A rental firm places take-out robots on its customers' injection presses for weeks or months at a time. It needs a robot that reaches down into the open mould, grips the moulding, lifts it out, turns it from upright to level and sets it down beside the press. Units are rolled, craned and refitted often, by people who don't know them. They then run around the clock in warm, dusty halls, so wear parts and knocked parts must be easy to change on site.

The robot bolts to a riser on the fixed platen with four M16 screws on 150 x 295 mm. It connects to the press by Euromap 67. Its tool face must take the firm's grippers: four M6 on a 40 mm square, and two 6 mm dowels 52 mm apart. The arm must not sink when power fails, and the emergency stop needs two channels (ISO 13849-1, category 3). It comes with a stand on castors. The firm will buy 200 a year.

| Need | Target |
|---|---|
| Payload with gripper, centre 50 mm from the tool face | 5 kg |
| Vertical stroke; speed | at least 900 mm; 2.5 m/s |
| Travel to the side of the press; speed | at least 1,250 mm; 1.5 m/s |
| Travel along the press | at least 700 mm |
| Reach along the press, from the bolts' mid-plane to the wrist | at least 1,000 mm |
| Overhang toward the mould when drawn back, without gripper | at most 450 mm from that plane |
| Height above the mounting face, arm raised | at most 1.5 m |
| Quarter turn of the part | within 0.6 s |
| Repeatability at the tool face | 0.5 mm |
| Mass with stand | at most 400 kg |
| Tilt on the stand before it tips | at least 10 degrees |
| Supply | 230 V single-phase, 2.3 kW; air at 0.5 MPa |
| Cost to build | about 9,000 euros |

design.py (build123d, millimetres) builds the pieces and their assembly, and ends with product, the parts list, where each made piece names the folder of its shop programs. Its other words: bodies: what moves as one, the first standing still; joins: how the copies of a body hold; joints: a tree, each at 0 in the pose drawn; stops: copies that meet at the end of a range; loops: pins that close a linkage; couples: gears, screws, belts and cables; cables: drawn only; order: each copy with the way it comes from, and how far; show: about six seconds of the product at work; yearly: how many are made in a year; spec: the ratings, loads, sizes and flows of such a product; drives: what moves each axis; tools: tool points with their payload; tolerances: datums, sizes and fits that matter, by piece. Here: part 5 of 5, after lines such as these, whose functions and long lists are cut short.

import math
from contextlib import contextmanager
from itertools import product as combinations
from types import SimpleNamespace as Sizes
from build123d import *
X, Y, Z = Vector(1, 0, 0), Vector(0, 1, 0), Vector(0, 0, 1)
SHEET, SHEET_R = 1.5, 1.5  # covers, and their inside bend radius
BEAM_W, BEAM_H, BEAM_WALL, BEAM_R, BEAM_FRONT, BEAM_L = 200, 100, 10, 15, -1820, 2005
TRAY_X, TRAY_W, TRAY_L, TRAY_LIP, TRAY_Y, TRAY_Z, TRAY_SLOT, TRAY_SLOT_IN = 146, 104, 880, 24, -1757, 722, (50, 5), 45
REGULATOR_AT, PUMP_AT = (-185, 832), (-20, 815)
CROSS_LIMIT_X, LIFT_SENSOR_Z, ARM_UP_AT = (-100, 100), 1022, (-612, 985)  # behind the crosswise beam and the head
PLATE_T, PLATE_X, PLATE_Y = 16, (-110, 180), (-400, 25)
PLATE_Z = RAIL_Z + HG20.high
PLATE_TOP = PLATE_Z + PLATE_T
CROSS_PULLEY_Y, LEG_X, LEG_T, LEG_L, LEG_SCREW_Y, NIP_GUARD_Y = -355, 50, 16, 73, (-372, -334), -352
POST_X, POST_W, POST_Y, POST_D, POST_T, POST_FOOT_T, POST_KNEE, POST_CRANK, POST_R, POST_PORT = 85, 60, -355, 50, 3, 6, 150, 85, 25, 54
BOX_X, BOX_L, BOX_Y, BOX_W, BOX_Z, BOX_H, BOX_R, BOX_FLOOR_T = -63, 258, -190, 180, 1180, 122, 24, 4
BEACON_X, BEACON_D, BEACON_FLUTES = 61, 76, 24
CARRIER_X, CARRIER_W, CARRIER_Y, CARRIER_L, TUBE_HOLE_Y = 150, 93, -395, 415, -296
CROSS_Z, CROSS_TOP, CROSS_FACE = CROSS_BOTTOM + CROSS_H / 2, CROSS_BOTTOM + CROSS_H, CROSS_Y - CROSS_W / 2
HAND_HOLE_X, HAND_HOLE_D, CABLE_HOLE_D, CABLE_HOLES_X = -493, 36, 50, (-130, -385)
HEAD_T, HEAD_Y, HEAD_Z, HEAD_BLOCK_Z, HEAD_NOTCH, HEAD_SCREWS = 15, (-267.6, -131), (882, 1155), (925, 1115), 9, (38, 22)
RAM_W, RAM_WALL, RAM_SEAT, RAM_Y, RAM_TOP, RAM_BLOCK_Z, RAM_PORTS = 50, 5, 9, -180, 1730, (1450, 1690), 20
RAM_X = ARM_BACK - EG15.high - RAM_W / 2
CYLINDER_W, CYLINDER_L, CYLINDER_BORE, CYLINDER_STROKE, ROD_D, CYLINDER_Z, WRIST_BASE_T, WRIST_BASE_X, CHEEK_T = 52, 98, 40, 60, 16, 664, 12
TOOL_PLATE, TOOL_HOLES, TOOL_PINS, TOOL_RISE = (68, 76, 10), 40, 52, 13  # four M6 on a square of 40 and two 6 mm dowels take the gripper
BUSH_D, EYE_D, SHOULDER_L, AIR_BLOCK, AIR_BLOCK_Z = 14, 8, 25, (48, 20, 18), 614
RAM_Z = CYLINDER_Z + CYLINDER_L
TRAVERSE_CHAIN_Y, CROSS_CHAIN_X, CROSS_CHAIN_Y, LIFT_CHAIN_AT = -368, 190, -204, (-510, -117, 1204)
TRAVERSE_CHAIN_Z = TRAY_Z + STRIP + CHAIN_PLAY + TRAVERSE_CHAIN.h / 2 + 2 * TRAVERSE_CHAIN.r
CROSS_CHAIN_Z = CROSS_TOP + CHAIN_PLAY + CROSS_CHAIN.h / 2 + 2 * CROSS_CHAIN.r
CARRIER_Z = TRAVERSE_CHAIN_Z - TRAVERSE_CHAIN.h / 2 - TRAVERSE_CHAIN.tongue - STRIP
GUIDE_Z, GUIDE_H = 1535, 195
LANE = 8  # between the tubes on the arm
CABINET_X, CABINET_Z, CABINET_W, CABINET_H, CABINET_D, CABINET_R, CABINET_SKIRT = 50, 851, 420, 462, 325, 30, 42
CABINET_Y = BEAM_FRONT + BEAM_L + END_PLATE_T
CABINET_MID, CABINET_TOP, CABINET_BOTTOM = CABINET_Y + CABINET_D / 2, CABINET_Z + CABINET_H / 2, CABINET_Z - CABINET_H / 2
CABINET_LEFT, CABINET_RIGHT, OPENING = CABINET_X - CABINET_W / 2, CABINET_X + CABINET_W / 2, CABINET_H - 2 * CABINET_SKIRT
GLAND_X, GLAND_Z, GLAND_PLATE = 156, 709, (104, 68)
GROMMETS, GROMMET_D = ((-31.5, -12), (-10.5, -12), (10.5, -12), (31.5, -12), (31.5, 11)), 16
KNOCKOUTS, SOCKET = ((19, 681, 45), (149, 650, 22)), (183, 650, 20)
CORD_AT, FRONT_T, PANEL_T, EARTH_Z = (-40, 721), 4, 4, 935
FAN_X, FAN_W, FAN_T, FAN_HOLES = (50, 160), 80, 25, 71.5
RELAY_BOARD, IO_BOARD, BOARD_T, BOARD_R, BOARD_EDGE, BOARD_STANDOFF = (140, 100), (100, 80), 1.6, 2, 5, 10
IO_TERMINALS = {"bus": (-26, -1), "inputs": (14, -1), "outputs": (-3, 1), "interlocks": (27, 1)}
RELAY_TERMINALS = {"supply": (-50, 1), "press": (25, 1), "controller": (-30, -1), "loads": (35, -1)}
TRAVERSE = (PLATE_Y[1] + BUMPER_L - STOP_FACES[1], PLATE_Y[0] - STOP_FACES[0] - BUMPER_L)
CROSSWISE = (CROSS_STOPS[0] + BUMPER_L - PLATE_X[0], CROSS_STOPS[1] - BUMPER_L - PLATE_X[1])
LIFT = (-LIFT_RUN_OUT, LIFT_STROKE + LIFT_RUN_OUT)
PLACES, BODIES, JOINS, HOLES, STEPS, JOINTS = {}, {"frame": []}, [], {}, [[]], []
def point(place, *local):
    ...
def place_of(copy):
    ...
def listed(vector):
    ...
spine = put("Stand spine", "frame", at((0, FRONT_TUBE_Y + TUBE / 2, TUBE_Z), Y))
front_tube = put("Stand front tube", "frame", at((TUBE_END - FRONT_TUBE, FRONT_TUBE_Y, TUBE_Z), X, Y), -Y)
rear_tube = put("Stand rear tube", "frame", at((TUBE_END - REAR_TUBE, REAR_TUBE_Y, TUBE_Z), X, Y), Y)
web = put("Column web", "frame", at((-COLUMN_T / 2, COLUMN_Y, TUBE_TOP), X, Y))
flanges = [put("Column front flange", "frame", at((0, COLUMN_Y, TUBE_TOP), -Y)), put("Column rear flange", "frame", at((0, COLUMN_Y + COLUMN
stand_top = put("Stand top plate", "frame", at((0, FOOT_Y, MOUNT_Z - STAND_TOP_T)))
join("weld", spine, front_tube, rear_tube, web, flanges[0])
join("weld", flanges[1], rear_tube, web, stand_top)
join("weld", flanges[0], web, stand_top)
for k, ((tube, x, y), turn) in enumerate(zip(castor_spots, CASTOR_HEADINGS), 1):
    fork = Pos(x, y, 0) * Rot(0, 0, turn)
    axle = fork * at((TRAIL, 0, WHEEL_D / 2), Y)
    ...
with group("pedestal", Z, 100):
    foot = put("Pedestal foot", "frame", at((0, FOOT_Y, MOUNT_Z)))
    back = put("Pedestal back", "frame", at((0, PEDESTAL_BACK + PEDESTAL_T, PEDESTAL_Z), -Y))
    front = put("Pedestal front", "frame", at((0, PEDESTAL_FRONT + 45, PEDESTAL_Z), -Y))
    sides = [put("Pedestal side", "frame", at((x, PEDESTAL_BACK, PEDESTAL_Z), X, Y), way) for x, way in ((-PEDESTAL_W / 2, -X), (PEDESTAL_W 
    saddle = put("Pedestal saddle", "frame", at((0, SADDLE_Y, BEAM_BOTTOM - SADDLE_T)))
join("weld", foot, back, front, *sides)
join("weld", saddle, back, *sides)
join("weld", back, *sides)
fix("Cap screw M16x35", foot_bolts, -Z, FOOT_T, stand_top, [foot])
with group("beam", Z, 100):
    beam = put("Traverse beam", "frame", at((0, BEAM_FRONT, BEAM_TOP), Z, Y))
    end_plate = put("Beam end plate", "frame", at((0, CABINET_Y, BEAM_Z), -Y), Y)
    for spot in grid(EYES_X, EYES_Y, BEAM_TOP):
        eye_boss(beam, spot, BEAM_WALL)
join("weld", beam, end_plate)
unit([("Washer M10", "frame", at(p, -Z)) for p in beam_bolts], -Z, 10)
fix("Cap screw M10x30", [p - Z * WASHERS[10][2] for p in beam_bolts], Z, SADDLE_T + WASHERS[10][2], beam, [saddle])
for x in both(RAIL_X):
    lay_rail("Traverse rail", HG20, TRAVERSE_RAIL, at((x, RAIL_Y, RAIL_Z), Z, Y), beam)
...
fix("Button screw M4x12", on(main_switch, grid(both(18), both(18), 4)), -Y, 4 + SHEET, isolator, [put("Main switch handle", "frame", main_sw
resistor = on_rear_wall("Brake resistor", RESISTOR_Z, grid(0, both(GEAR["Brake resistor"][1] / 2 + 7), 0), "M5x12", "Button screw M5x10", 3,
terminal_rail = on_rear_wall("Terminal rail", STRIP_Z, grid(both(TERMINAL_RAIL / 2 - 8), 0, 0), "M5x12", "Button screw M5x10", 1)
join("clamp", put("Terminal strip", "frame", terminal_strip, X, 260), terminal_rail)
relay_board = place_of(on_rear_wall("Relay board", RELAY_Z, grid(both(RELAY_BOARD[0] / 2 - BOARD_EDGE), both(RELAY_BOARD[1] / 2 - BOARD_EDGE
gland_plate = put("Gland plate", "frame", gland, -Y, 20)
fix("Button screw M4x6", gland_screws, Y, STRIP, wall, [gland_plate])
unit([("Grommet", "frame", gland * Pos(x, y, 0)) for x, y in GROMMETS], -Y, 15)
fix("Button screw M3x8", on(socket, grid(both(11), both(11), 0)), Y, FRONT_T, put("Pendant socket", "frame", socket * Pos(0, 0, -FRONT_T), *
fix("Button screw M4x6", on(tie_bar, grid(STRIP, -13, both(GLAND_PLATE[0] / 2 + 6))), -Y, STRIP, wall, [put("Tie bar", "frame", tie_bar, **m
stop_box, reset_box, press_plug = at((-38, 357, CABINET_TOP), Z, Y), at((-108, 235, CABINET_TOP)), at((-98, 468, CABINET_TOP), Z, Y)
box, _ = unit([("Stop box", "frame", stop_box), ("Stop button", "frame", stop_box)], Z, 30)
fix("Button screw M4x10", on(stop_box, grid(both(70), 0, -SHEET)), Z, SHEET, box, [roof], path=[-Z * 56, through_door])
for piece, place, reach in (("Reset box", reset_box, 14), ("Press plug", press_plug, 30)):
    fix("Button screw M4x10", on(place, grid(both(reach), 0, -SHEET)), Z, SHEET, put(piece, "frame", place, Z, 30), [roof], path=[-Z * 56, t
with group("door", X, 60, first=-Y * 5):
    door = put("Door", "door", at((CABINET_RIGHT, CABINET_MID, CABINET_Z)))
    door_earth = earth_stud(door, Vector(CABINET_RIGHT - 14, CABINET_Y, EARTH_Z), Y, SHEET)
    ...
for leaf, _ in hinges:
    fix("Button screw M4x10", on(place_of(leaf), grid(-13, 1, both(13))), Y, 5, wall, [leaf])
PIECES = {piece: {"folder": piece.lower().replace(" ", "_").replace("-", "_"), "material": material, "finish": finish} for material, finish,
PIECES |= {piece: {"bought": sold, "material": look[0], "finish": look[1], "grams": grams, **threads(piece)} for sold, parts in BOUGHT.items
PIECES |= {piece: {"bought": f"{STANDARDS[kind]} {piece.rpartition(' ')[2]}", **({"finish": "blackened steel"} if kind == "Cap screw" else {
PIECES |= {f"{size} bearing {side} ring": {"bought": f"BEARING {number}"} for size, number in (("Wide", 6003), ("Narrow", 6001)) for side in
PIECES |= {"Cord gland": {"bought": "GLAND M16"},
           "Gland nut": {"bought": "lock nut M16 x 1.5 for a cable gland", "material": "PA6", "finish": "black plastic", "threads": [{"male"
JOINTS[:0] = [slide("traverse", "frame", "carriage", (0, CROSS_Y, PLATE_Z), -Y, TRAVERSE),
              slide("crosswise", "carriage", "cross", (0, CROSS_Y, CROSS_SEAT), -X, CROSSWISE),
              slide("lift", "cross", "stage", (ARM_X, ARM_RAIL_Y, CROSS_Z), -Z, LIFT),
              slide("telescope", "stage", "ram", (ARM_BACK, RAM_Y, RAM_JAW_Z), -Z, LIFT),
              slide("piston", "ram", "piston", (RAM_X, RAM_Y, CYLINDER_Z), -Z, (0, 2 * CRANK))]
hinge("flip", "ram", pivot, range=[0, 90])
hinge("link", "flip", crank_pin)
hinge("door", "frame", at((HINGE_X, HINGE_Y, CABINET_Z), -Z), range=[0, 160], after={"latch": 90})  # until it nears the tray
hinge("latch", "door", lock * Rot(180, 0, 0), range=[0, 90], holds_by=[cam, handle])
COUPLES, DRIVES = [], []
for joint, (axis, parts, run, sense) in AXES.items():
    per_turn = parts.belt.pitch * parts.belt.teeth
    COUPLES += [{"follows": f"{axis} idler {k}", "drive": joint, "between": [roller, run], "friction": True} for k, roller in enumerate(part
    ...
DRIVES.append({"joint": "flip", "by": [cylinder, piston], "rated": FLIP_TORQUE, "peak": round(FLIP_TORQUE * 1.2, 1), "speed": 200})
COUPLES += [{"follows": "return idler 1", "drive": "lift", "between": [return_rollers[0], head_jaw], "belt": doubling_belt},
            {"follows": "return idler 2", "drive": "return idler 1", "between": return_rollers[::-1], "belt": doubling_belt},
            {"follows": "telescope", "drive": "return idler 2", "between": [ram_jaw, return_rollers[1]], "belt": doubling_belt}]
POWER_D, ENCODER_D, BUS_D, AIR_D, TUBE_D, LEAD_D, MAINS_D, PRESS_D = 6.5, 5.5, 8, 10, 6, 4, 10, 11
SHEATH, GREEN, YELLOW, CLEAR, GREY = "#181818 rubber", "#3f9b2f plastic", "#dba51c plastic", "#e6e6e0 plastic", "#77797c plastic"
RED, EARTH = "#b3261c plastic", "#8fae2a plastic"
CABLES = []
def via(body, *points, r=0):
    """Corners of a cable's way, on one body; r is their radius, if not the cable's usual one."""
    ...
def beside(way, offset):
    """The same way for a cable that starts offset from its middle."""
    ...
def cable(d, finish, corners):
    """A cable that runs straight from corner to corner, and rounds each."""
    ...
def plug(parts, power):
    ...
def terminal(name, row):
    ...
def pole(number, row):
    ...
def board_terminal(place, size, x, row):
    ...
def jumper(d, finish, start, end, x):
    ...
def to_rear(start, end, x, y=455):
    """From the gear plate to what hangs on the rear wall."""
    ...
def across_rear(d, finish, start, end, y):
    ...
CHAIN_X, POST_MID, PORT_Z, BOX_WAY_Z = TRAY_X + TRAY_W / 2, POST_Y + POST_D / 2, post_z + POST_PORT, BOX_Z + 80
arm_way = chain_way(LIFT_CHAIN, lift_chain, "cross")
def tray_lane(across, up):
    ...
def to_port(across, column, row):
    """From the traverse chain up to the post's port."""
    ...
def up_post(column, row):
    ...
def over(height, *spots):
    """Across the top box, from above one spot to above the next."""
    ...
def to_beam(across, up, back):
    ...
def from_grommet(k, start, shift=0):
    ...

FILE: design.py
# ---- Motors: power and encoder
for power, d, column in ((True, POWER_D, -1), (False, ENCODER_D, 1)):
    leads = [from_grommet(k, terminal(name, -power), 3.1 * column) for k, name in enumerate(("traverse", "cross", "lift"))]
    end, across = plug(traverse, power), -19 + 4 * column
    back = 42 + 12 * power
    cable(d, SHEATH, leads[0] + tray_lane(across, -6) + via("carriage", (CHAIN_X + across, back, TRAVERSE_CHAIN_Z - 6), (end.X, back, end.Z), end))

    end, y, slack = plug(crosswise, power), CROSS_PULLEY_Y - 49 + 4 * column, 8 * column
    cable(d, SHEATH, leads[1] + tray_lane(-4, -6 * column) + to_port(-4, column, -2)
          + via("carriage", (POST_X - 14, POST_MID + 6 * column, PORT_Z - 18), (POST_X - 14, POST_MID + 6 * column, 1062 + slack), (POST_X - 14, y, 1062 + slack))
          + via("carriage", (-22 + slack, y, 1085 + slack), (-22 + slack, y, 1212 - slack), (42 - slack, y, 1212 - slack), (42 - slack, y - 8, 1115), (-68, y - 8, 1115), (-68, end.Y, end.Z), end, r=32))

    end, (riser, x, y), slack = plug(lift, power), up_post(column, -1), 6 * column
    lane = to_beam(6 * column, -6, 75 + slack)
    out = lane[-1][1]
    cable(d, SHEATH, leads[2] + tray_lane(5, -6 * column) + to_port(5, column, -1) + riser + over(BOX_WAY_Z - 8 + slack, (x, y), (x - 50, lane[0][1].Y)) + over(CROSS_CHAIN_Z - 6, (x - 50, lane[0][1].Y)) + lane[:-1]
          + via("cross", (out.X, out.Y, 1062 - slack), (-412, -95, 1056 - slack), (-412 + slack, 12 - slack, 1056 - slack), (-412 + slack, 12 - slack, 1138 - slack), (-404, -110 + slack, 1138 - slack),
                (-390, -110 + slack, 1080), (-390, end.Y, end.Z), end))

# ---- Bus cable, sensors, valves and beacon
io = {name: board_terminal(io_board, IO_BOARD, x, row) for name, (x, row) in IO_TERMINALS.items()}
relay = {name: board_terminal(relay_board, RELAY_BOARD, x, row) for name, (x, row) in RELAY_TERMINALS.items()}
relay["loads"] -= Y * 6.6  # the 7.5 mm terminal block is taller


def down_to(spot, height):
    return over(height, (spot.X, spot.Y)) + via("carriage", spot)


riser, x, y = up_post(-1, 0)
cable(BUS_D, SHEATH, from_grommet(3, terminal("controller", -1), -2.2) + tray_lane(18, 6) + to_port(18, -1, 0) + riser + over(BOX_WAY_Z + 10, (x, y)) + down_to(io["bus"], BOX_WAY_Z + 10))
(riser, x, y), lane = up_post(0, -1), tray_lane(-22, 6)
out = Vector(GLAND_X + GROMMETS[3][0] + 4.2, CABINET_Y, GLAND_Z + GROMMETS[3][1])
cable(LEAD_D, EARTH, via("frame", wall_earth, wall_earth + Y * 55, out + Y * 65, out - Y * 45) + lane + to_port(-11, 0, -1) + riser + over(BOX_Z + 44, (x, y)) + down_to(floor_earth, BOX_Z + 44))
cable(LEAD_D, EARTH, via("carriage", floor_earth, floor_earth + Z * 48, lid_earth))
home = [traverse_home, cross_home, lift_limit]
riser, x, y = up_post(1, 1)
cable(LEAD_D, SHEATH, via("carriage", home[0], (CHAIN_X + 29, home[0].Y, home[0].Z), (CHAIN_X + 29, POST_MID + 6, home[0].Z), (CHAIN_X + 29, POST_MID + 6, PLATE_TOP + 22), (POST_X + POST_W + 23, POST_MID + 6, PORT_Z + 9))
      + riser + over(BOX_WAY_Z, (x, y)) + down_to(io["inputs"] - X * 10, BOX_WAY_Z))
riser, x, y = up_post(-1, 1)
cable(LEAD_D, SHEATH, via("carriage", home[1], home[1] - Y * 14, (-120, -308, 1034), (POST_X - 18, -306, 1034), (POST_X - 18, POST_MID - 6, PORT_Z + 9))
      + riser + over(BOX_WAY_Z - 6, (x, y)) + down_to(io["inputs"] - X * 5, BOX_WAY_Z - 6))
lane = to_beam(-13, 0, 110)
cable(LEAD_D, SHEATH, down_to(io["interlocks"], CROSS_CHAIN_Z + 28)[::-1] + over(CROSS_CHAIN_Z + 28, (CROSS_CHAIN_X - 140, lane[0][1].Y)) + over(CROSS_CHAIN_Z, (CROSS_CHAIN_X - 140, lane[0][1].Y)) + lane[:-1]
      + via("cross", lane[-1][1] + Z * 30, (-402, -150, CROSS_TOP + 7), (-470, -100, CROSS_TOP + 7), (home[2].X, -80, home[2].Z), home[2]))
lane = to_beam(-20, 0, 110)
cable(LEAD_D, SHEATH, down_to(io["interlocks"] + X * 4, CROSS_CHAIN_Z + 33)[::-1] + over(CROSS_CHAIN_Z + 33, (CROSS_CHAIN_X - 135, lane[0][1].Y)) + over(CROSS_CHAIN_Z, (CROSS_CHAIN_X - 135, lane[0][1].Y))
      + lane[:-5] + to_beam(-13, -6, 110)[-5:-1]
      + via("cross", lane[-1][1] + (-6, 7, 30), (-408, -150, CROSS_TOP + 7), (-470, -106, CROSS_TOP + 7), (arm_up.X + 45, arm_up.Y, arm_up.Z), arm_up))
ports = [point(hub_place, x, 0, 24) for x in (-15, -5, 5, 15)]
for k, (start, port) in enumerate(zip(traverse_switches, ports)):
    x, y, z = start.X - 14 - 6 * k, SWITCH_Y + 22 + 5 * k, PLATE_TOP + 42 + 5 * k
    cable(LEAD_D, SHEATH, via("carriage", start, (x, start.Y, start.Z), (x, y, z), (port.X, y, z), (port.X, port.Y, z), port))
cable(LEAD_D, SHEATH, via("carriage", cross_limits[0], (CROSS_LIMIT_X[0], SWITCH_Y + 10, cross_limits[0].Z + 6), (-60, SWITCH_Y + 16, PLATE_TOP + 54), (ports[2].X, SWITCH_Y + 16, PLATE_TOP + 54), ports[2] + Z * 30, ports[2]))
cable(LEAD_D, SHEATH, via("carriage", cross_limits[1], (CROSS_LIMIT_X[1], -14, cross_limits[1].Z), (ports[3].X, -12, PLATE_TOP + 44), ports[3] + Z * 20, ports[3]))
riser, x, y = up_post(0, 2)
cable(LEAD_D + 1, SHEATH, via("carriage", point(hub_place, -30, 0, 9), (66, 8, PLATE_TOP + 9), (66, -60, PLATE_TOP + 3), (66, -272, PLATE_TOP + 3), (70, -300, PLATE_TOP + 40), (POST_X - 16, POST_MID, PORT_Z + 18))
      + riser + over(BOX_WAY_Z + 16, (x, y)) + down_to(io["interlocks"] - X * 4, BOX_WAY_Z + 16))
start, out = Vector(BEAM_W / 2 + 60, REGULATOR_AT[0], REGULATOR_AT[1] - 78), Vector(GLAND_X + GROMMETS[2][0], CABINET_Y, GLAND_Z + GROMMETS[2][1] + 4.4)
cable(LEAD_D - 1, SHEATH, via("frame", start, start + X * 18, (CHAIN_X - 26, -100, TRAY_Z + 34), (CHAIN_X - 26, 70, TRAY_Z + 34), out - Y * 45, out + Y * 70, (pole(26, -1).X, 440, pole(26, -1).Z), pole(26, -1)))
cable(LEAD_D + 2, SHEATH, down_to(io["outputs"], BOX_WAY_Z + 12)[::-1] + down_to(point(valves, -38, 10, 64), BOX_WAY_Z + 12))
cable(LEAD_D, SHEATH, down_to(io["outputs"] + X * 12, BOX_WAY_Z)[::-1] + over(BOX_WAY_Z, (BEACON_X, BOX_Y)) + via("carriage", beacon.position))

# ---- Air, vacuum and the wrist's signals
outlet = Vector(BEAM_W / 2 + 23, REGULATOR_AT[0] - 30, REGULATOR_AT[1] - 52)
riser, x, y = up_post(1, 0)
lane = tray_lane(18, -6)
cable(AIR_D, GREEN, via("frame", outlet) + via("frame", outlet - Y * 45, (170, -420, lane[1][1].Z + 4), lane[1][1] + Y * 60, r=300) + lane[1:] + to_port(18, 1, 0) + riser
      + over(BOX_WAY_Z + 22, (x, y), (BOX_X + 88, BOX_Y + 52)) + via("carriage", point(valves, -97, 0, 8), point(valves, -60, 0, 8)))


def from_ejector(k, column):
    inlet, x = point(place_of(ejectors[k]), -43, 0, 9), CHAIN_X + 10 + 4 * column
    return via("carriage", inlet, inlet - Y * 30) + via("carriage", (x, TUBE_HOLE_Y + 22, CARRIER_Z - 38), (x, TUBE_HOLE_Y - 4, CARRIER_Z + 8), (x, POST_MID + 6 * column + 24, PORT_Z - 26),
                                                        (POST_X + POST_W + 26, POST_MID + 6 * column, PORT_Z + 18))


def to_wrist(across, up, k):
    """Through the crosswise chain and beam, then over the arm's chain and down the back of the second stage."""
    lane, arm_lane, x = to_beam(across, up, 20), beside(arm_way, (0, LANE * ((k + 1) % 5 - 2), 0)), RAM_X + LANE * (k - 2)
    out, start, end, face = lane[-1][1], arm_lane[0][1], arm_lane[-1][1], RAM_Y + RAM_W / 2 + 5
    return (lane[:-1] + via("cross", out + Z * 45, (CABLE_HOLES_X[1] - 8, start.Y - 25, HEAD_Z[1] - 6), (start.X + 60, start.Y, HEAD_Z[1] + 5), (start.X, start.Y, HEAD_Z[1] + 5)) + arm_lane
            + via("ram", (end.X, end.Y, GUIDE_Z - 10), (x, face, GUIDE_Z - 130), (x, face, RAM_Z + 110)))


def valve_port(k, high=33):
    return point(valves, 19 * k - 38, -23, high)


def to_air_block(side):
    inlet = point(air_block, side * AIR_BLOCK[0] / 3, -AIR_BLOCK[1] / 2 - 8, AIR_BLOCK[2] / 2)
    return via("ram", (inlet.X, inlet.Y, RAM_Z + 30), inlet)


riser, x, y = up_post(1, 2)
cable(TUBE_D, GREEN, from_ejector(1, 1) + riser + over(BOX_Z + 36, (x, y), (valve_port(2).X, y + 45)) + via("carriage", valve_port(2)))
riser, x, y = up_post(-1, 2)
cable(TUBE_D, YELLOW, from_ejector(0, -1) + riser + over(CROSS_CHAIN_Z + 6, (x, y), (x + 14, CROSS_CHAIN_Y - 7)) + to_wrist(-7, 6, 0)[1:] + to_air_block(-1))
cable(TUBE_D, YELLOW, via("carriage", valve_port(3), (valve_port(3).X, CROSS_CHAIN_Y - 14, CROSS_CHAIN_Z - 7)) + to_wrist(-14, -7, 4)[1:] + to_air_block(1))
for k, (across, up, z) in enumerate(((0, 6, CYLINDER_L - 12), (7, 6, 12)), 1):
    port, inlet = valve_port(4, 51 - 12 * k), Vector(RAM_X, RAM_Y + 38, CYLINDER_Z + z)
    cable(TUBE_D, GREEN, via("carriage", port, (port.X, CROSS_CHAIN_Y + across, CROSS_CHAIN_Z + up)) + to_wrist(across, up, k)[1:]
          + via("ram", (RAM_X + LANE * (k - 2), RAM_Y + 58 + 10 * k, RAM_Z + 40), inlet + Y * (20 + 10 * k), inlet))
cable(LEAD_D + 1, SHEATH, down_to(io["inputs"] + X * 10, CROSS_CHAIN_Z + 20)[::-1] + over(CROSS_CHAIN_Z, (CROSS_CHAIN_X - 110, CROSS_CHAIN_Y + 13)) + to_wrist(13, 0, 3)
      + via("ram", (RAM_X + 10, RAM_Y + 34, RAM_Z + 10), (RAM_X + 10, RAM_Y + 43, CYLINDER_Z - 8), point(air_block, 0, -AIR_BLOCK[1] / 2 - 8, AIR_BLOCK[2] / 2)))
cable(LEAD_D - 1, SHEATH, via("ram", (RAM_X + 9, RAM_Y + 28.5, RAM_Z + 30), (RAM_X + 9, RAM_Y + 28.5, RAM_Z - 10)))  # two of its cores branch off to the cylinder's switches
start, (riser, x, y) = point(place_of(ejectors[0]), -20, -10, 9), up_post(0, 1)
cable(LEAD_D, SHEATH, via("carriage", start, (start.X + math.copysign(16, start.X - CARRIER_X - 60), start.Y, start.Z), (CHAIN_X + 10, TUBE_HOLE_Y + 30, CARRIER_Z - 16), (CHAIN_X + 10, TUBE_HOLE_Y + 6, CARRIER_Z - 16),
                          (CHAIN_X + 10, TUBE_HOLE_Y + 6, CARRIER_Z + 40), (POST_X + POST_W + 30, POST_MID, PORT_Z + 9)) + riser + over(BOX_WAY_Z + 5, (x, y)) + down_to(io["inputs"], BOX_WAY_Z + 5))

# ---- Oil: one line from the pump to a metering tee on each of the carriage's eight blocks. The arm's four blocks have grease nipples
elbows = traverse_oil[::2]
lane, pump = tray_lane(-14, 6), Vector(BEAM_W / 2 + 24, PUMP_AT[0] + 45, PUMP_AT[1] - 55)
cable(LEAD_D, CLEAR, via("frame", pump, pump + Y * 60, lane[0][1] + Y * 40) + lane + via("carriage", lane[-1][1] + Y * 25, (CARRIER_X + 7, TRAVERSE_CHAIN_Y + 25, elbows[1].Z), (CARRIER_X + 7, -440, elbows[1].Z), elbows[1] - Y * 22, elbows[1]))
cable(LEAD_D, CLEAR, via("carriage", elbows[0], elbows[0] - Y * 24) + via("carriage", (-88, -440, 985), (40, -440, 992), r=70) + via("carriage", (128, -440, 922), (128, elbows[1].Y + 8, elbows[1].Z), elbows[1] + (4.5, 8, 0)))
rear_left, rear_right = traverse_oil[1::2]
low, edge = PLATE_TOP + 3, PLATE_Y[1] + 8
cable(LEAD_D, CLEAR, via("carriage", elbows[1] + (4.5, 14, 0), (PLATE_X[1] + 14, elbows[1].Y + 14, PLATE_Z + 3), (PLATE_X[1] + 8, -276, PLATE_Z + 3), (PLATE_X[1] + 8, -276, low), (74, -276, low), cross_oil[2] - X * 9, cross_oil[2]))
for near, far in ((2, 0), (3, 1)):
    cable(LEAD_D, CLEAR, via("carriage", cross_oil[near], cross_oil[near] + (-17, 0, 2.5), cross_oil[far] + X * 20, cross_oil[far]))
cable(LEAD_D, CLEAR, via("carriage", cross_oil[2] + (14, 4.5, 0), cross_oil[3] + (14, -4.5, 0)))
cable(LEAD_D, CLEAR, via("carriage", cross_oil[3] + (14, 4.5, 0), (97.5, -138, low), (58, -128, low + 5), (58, -60, low), (58, edge, low), (rear_right.X, edge + 12, rear_right.Z), rear_right))
cable(LEAD_D, CLEAR, via("carriage", rear_right + (-4.5, -14, 0), (62, rear_right.Y - 14, rear_right.Z), (62, edge + 4, rear_right.Z), (62, edge + 4, low + 10), (-66, edge + 4, low + 10), (rear_left.X, edge + 12, rear_left.Z), rear_left))

# ---- Mains cord and press cable, coiled on the roof


def coil(d, centre, wide, deep, turns, height):
    spots = [(wide - 1.3 * k) * math.cos(math.radians(60 * k - 150)) * X + (deep - 0.8 * k) * math.sin(math.radians(60 * k - 150)) * Y for k in range(6 * turns)]
    return via("frame", *[Vector(*centre, CABINET_TOP + height + d * k / 6 + 5 * math.sin(k)) + spot for k, spot in enumerate(spots)], r=wide)


x, z = GLAND_X + GROMMETS[4][0], GLAND_Z + GROMMETS[4][1]
cable(PRESS_D, SHEATH, via("frame", pole(28, -1), (x, 400, pole(28, -1).Z), (x, CABINET_Y + 70, z), (x, CABINET_Y - 42, z)) + via("frame", (170, CABINET_Y - 42, 800), (122, CABINET_Y - 12, 880), (118, CABINET_Y - 8, 960), (-30, CABINET_Y - 8, 1040), r=90)
      + via("frame", (-30, CABINET_Y - 8, CABINET_TOP + 28), (60, CABINET_Y + 30, CABINET_TOP + 30), r=40) + coil(PRESS_D, (95, 335), 105, 105, 3, 11)[2:-2]
      + via("frame", (50, press_plug.position.Y + 24, CABINET_TOP + 30), press_plug.position + (28, 24, 30)))
cable(LEAD_D, SHEATH, via("frame", reset_box.position + (22, 0, 14), reset_box.position + (70, 0, 14), stop_box.position + (0, -97, 14)))
gland_at, behind = cord_gland.position, CABINET_Y + CABINET_D + 8
feed, inside, left = point(main_switch, 0, 12, -SHEET - 52), gland_at.Y - 100, CABINET_LEFT + 22

cable(MAINS_D, SHEATH, via("frame", feed, (gland_at.X + 70, inside, feed.Z), (gland_at.X + 70, inside, gland_at.Z), gland_at - Y * 30, gland_at + Y * 66, gland_at + (-60, 66, 60), (left, behind, CABINET_Z + 90),
                           (left, behind, CABINET_TOP + 36), (left, 290, CABINET_TOP + 36), (-70, 225, CABINET_TOP + 38), (80, 225, CABINET_TOP + 42))
      + coil(MAINS_D, (110, 345), 120, 120, 2, 12)[2:])

# ---- Inside the cabinet
cable(ENCODER_D, SHEATH, to_rear(terminal("breaker", 1), point(main_switch, 0, -12, -SHEET - 52), 25, 458))
jumper(ENCODER_D, SHEATH, terminal("breaker", -1), terminal("filter", -1), 50)
jumper(ENCODER_D, SHEATH, terminal("filter", 1), terminal("contactor 1", -1), 10)
jumper(ENCODER_D, SHEATH, terminal("contactor 1", 1), terminal("contactor 2", 1), -30)
jumper(LEAD_D, SHEATH, terminal("filter", 1) + Z * 7, terminal("supply", -1), -2)
for start, end in (("traverse", "cross"), ("cross", "lift")):
    jumper(LEAD_D, RED, terminal(start, 1) + Z * 11, terminal(end, 1) - Z * 11, 34)
for k, name in enumerate(("traverse", "cross", "lift")):
    jumper(ENCODER_D, SHEATH, terminal("contactor 2", -1) + Y * (12 * k - 12), terminal(name, 1), 40)
    jumper(LEAD_D, GREY, terminal("controller", 0) + Z * (8 * k - 8), terminal(name, 0) + Z * 11, 62 + 5 * k)
    cable(LEAD_D, GREY, to_rear(terminal(name, 0) - Z * 11, pole(28, -1) + Z * (2 * k - 2), 84 + 5 * k, 430 + 5 * k))  # quick stop and overtravel
cable(LEAD_D, GREY, to_rear(terminal("lift", 1) + Z * 11, terminal("resistor", 1), 30))
across_rear(LEAD_D, GREY, terminal("resistor", -1), pole(4, 1), 448)  # its thermostat
cable(LEAD_D, EARTH, via("frame", gland_at - Y * 8, gland_at - Y * 30, (-75, gland_at.Y - 36, gland_at.Z + 40), (-80, panel_earth.Y, panel_earth.Z), panel_earth))
cable(LEAD_D, EARTH, via("frame", panel_earth, (60, panel_earth.Y - 30, panel_earth.Z + 20), wall_earth + Y * 40, wall_earth))
cable(LEAD_D, EARTH, via("frame", wall_earth, wall_earth + Y * 30, wall_earth + (20, 30, -110)) + via("door", door_earth + (-20, 30, -110), door_earth + Y * 30, door_earth))
cable(LEAD_D, RED, to_rear(terminal("supply", 1), relay["supply"], 20, 468))
cable(ENCODER_D, GREY, to_rear(terminal("controller", 1), relay["controller"], 20, 478))
cable(ENCODER_D, GREY, to_rear(terminal("controller", 1) + Z * 11, pole(22, -1), 28, 462))
cable(BUS_D, GREY, to_rear(terminal("safety", 1), pole(10, 1), 8, 440))
for k, name in enumerate(("contactor 1", "contactor 2")):  # coil and mirror contact
    jumper(LEAD_D, GREY, terminal("safety", -1) + Y * (10 * k - 5), terminal(name, -1) + (0, 18, 0), 16 + 6 * k)
across_rear(ENCODER_D, GREY, relay["supply"] + X * 4, pole(29, -1), 452)
across_rear(ENCODER_D, GREY, relay["press"], pole(18, -1), 460)
cable(LEAD_D, GREY, to_rear(terminal("lift", -1) + Z * 11, relay["loads"] - X * 8, 110, 470))
for k, x in enumerate(FAN_X):
    start = relay["loads"] + X * (4 + 8 * k)
    cable(LEAD_D + 1, GREY, via("frame", start, start - Y * 35, (x, CABINET_MID + 65, CABINET_BOTTOM + 14), (x, CABINET_MID + FAN_W / 2, CABINET_BOTTOM + 14)))
for number, shift in ((1, -3), (17, 3)):  # stop button, and reset
    end = stop_box.position + Y * shift
    cable(LEAD_D + 1, GREY, via("frame", pole(number, 1), (pole(number, 1).X, 425, pole(number, 1).Z), (pole(number, 1).X, end.Y, end.Z - 40), end - Z * 40, end))
socket_back = Vector(SOCKET[0], CABINET_Y + FRONT_T + 16, SOCKET[1])
cable(LEAD_D + 1, GREY, via("frame", pole(6, -1), (pole(6, -1).X, 415, pole(6, -1).Z), (SOCKET[0] - 5, CABINET_Y + 110, SOCKET[1] + 50), socket_back + (-5, 50, 0), socket_back - X * 5))
start = terminal("controller", -1) - Z * 11
cable(ENCODER_D, GREY, via("frame", start, (SOCKET[0] + 30, start.Y, start.Z), (SOCKET[0], CABINET_Y + 75, SOCKET[1] + 6), socket_back))

product = {
    "name": "Three-axis servo take-out robot",
    "yearly": 200,
    "pieces": PIECES,
    "bodies": BODIES,
    "joins": JOINS,
    "joints": JOINTS,
    "stops": [{"joint": "traverse", "at": TRAVERSE[1], "between": [bumpers[0], traverse_stops[0]]}, {"joint": "traverse", "at": TRAVERSE[0], "between": [bumpers[1], traverse_stops[1]]},
              {"joint": "crosswise", "at": CROSSWISE[0], "between": [cross_stops[0], bumpers[2]]}, {"joint": "crosswise", "at": CROSSWISE[1], "between": [cross_stops[1], bumpers[3]]},
              {"joint": "lift", "at": LIFT[0], "between": [low_buffer, head]}, {"joint": "lift", "at": LIFT[1], "between": [top_buffer, head]},
              {"joint": "flip", "at": 0, "between": [lever, flip_screws[0]]}, {"joint": "flip", "at": 90, "between": [lever, flip_screws[1]]},
              {"joint": "door", "at": 0, "between": [door, rear]}],
    "loops": [{"between": ["link", "piston"], "at": listed(eye_pin.position), "axis": listed(-Y)}],
    "couples": COUPLES,
    "drives": DRIVES,
    "tools": [{"on": tool_plate, "at": listed(point(place_of(tool_plate), 0, 0, TOOL_PLATE[2])), "payload_kg": 5}],
    "cables": CABLES,
    "tolerances": {"together": [["Wrist base", "Wrist cheek"], ["Wrist lever", "Tool plate"]]},
    "order": STEPS[0],
    "show": [
        {"move": {"crosswise": 150}, "seconds": 0.5},
        {"move": {"lift": 230}, "seconds": 0.6},
        {"move": {"crosswise": 260}, "seconds": 0.4},
        {"move": {"crosswise": 150}, "seconds": 0.4},
        {"move": {"lift": 0}, "seconds": 0.6},
        {"move": {"traverse": 570, "flip": 90}, "seconds": 1.1},
        {"move": {"lift": 200}, "seconds": 0.6},
        {"move": {"lift": 0}, "seconds": 0.6},
        {"move": {"traverse": 0, "crosswise": 0, "flip": 0}, "seconds": 1.2},
    ],
    "spec": {"grams": 348000, "volts": 230, "watts": 2300},
}
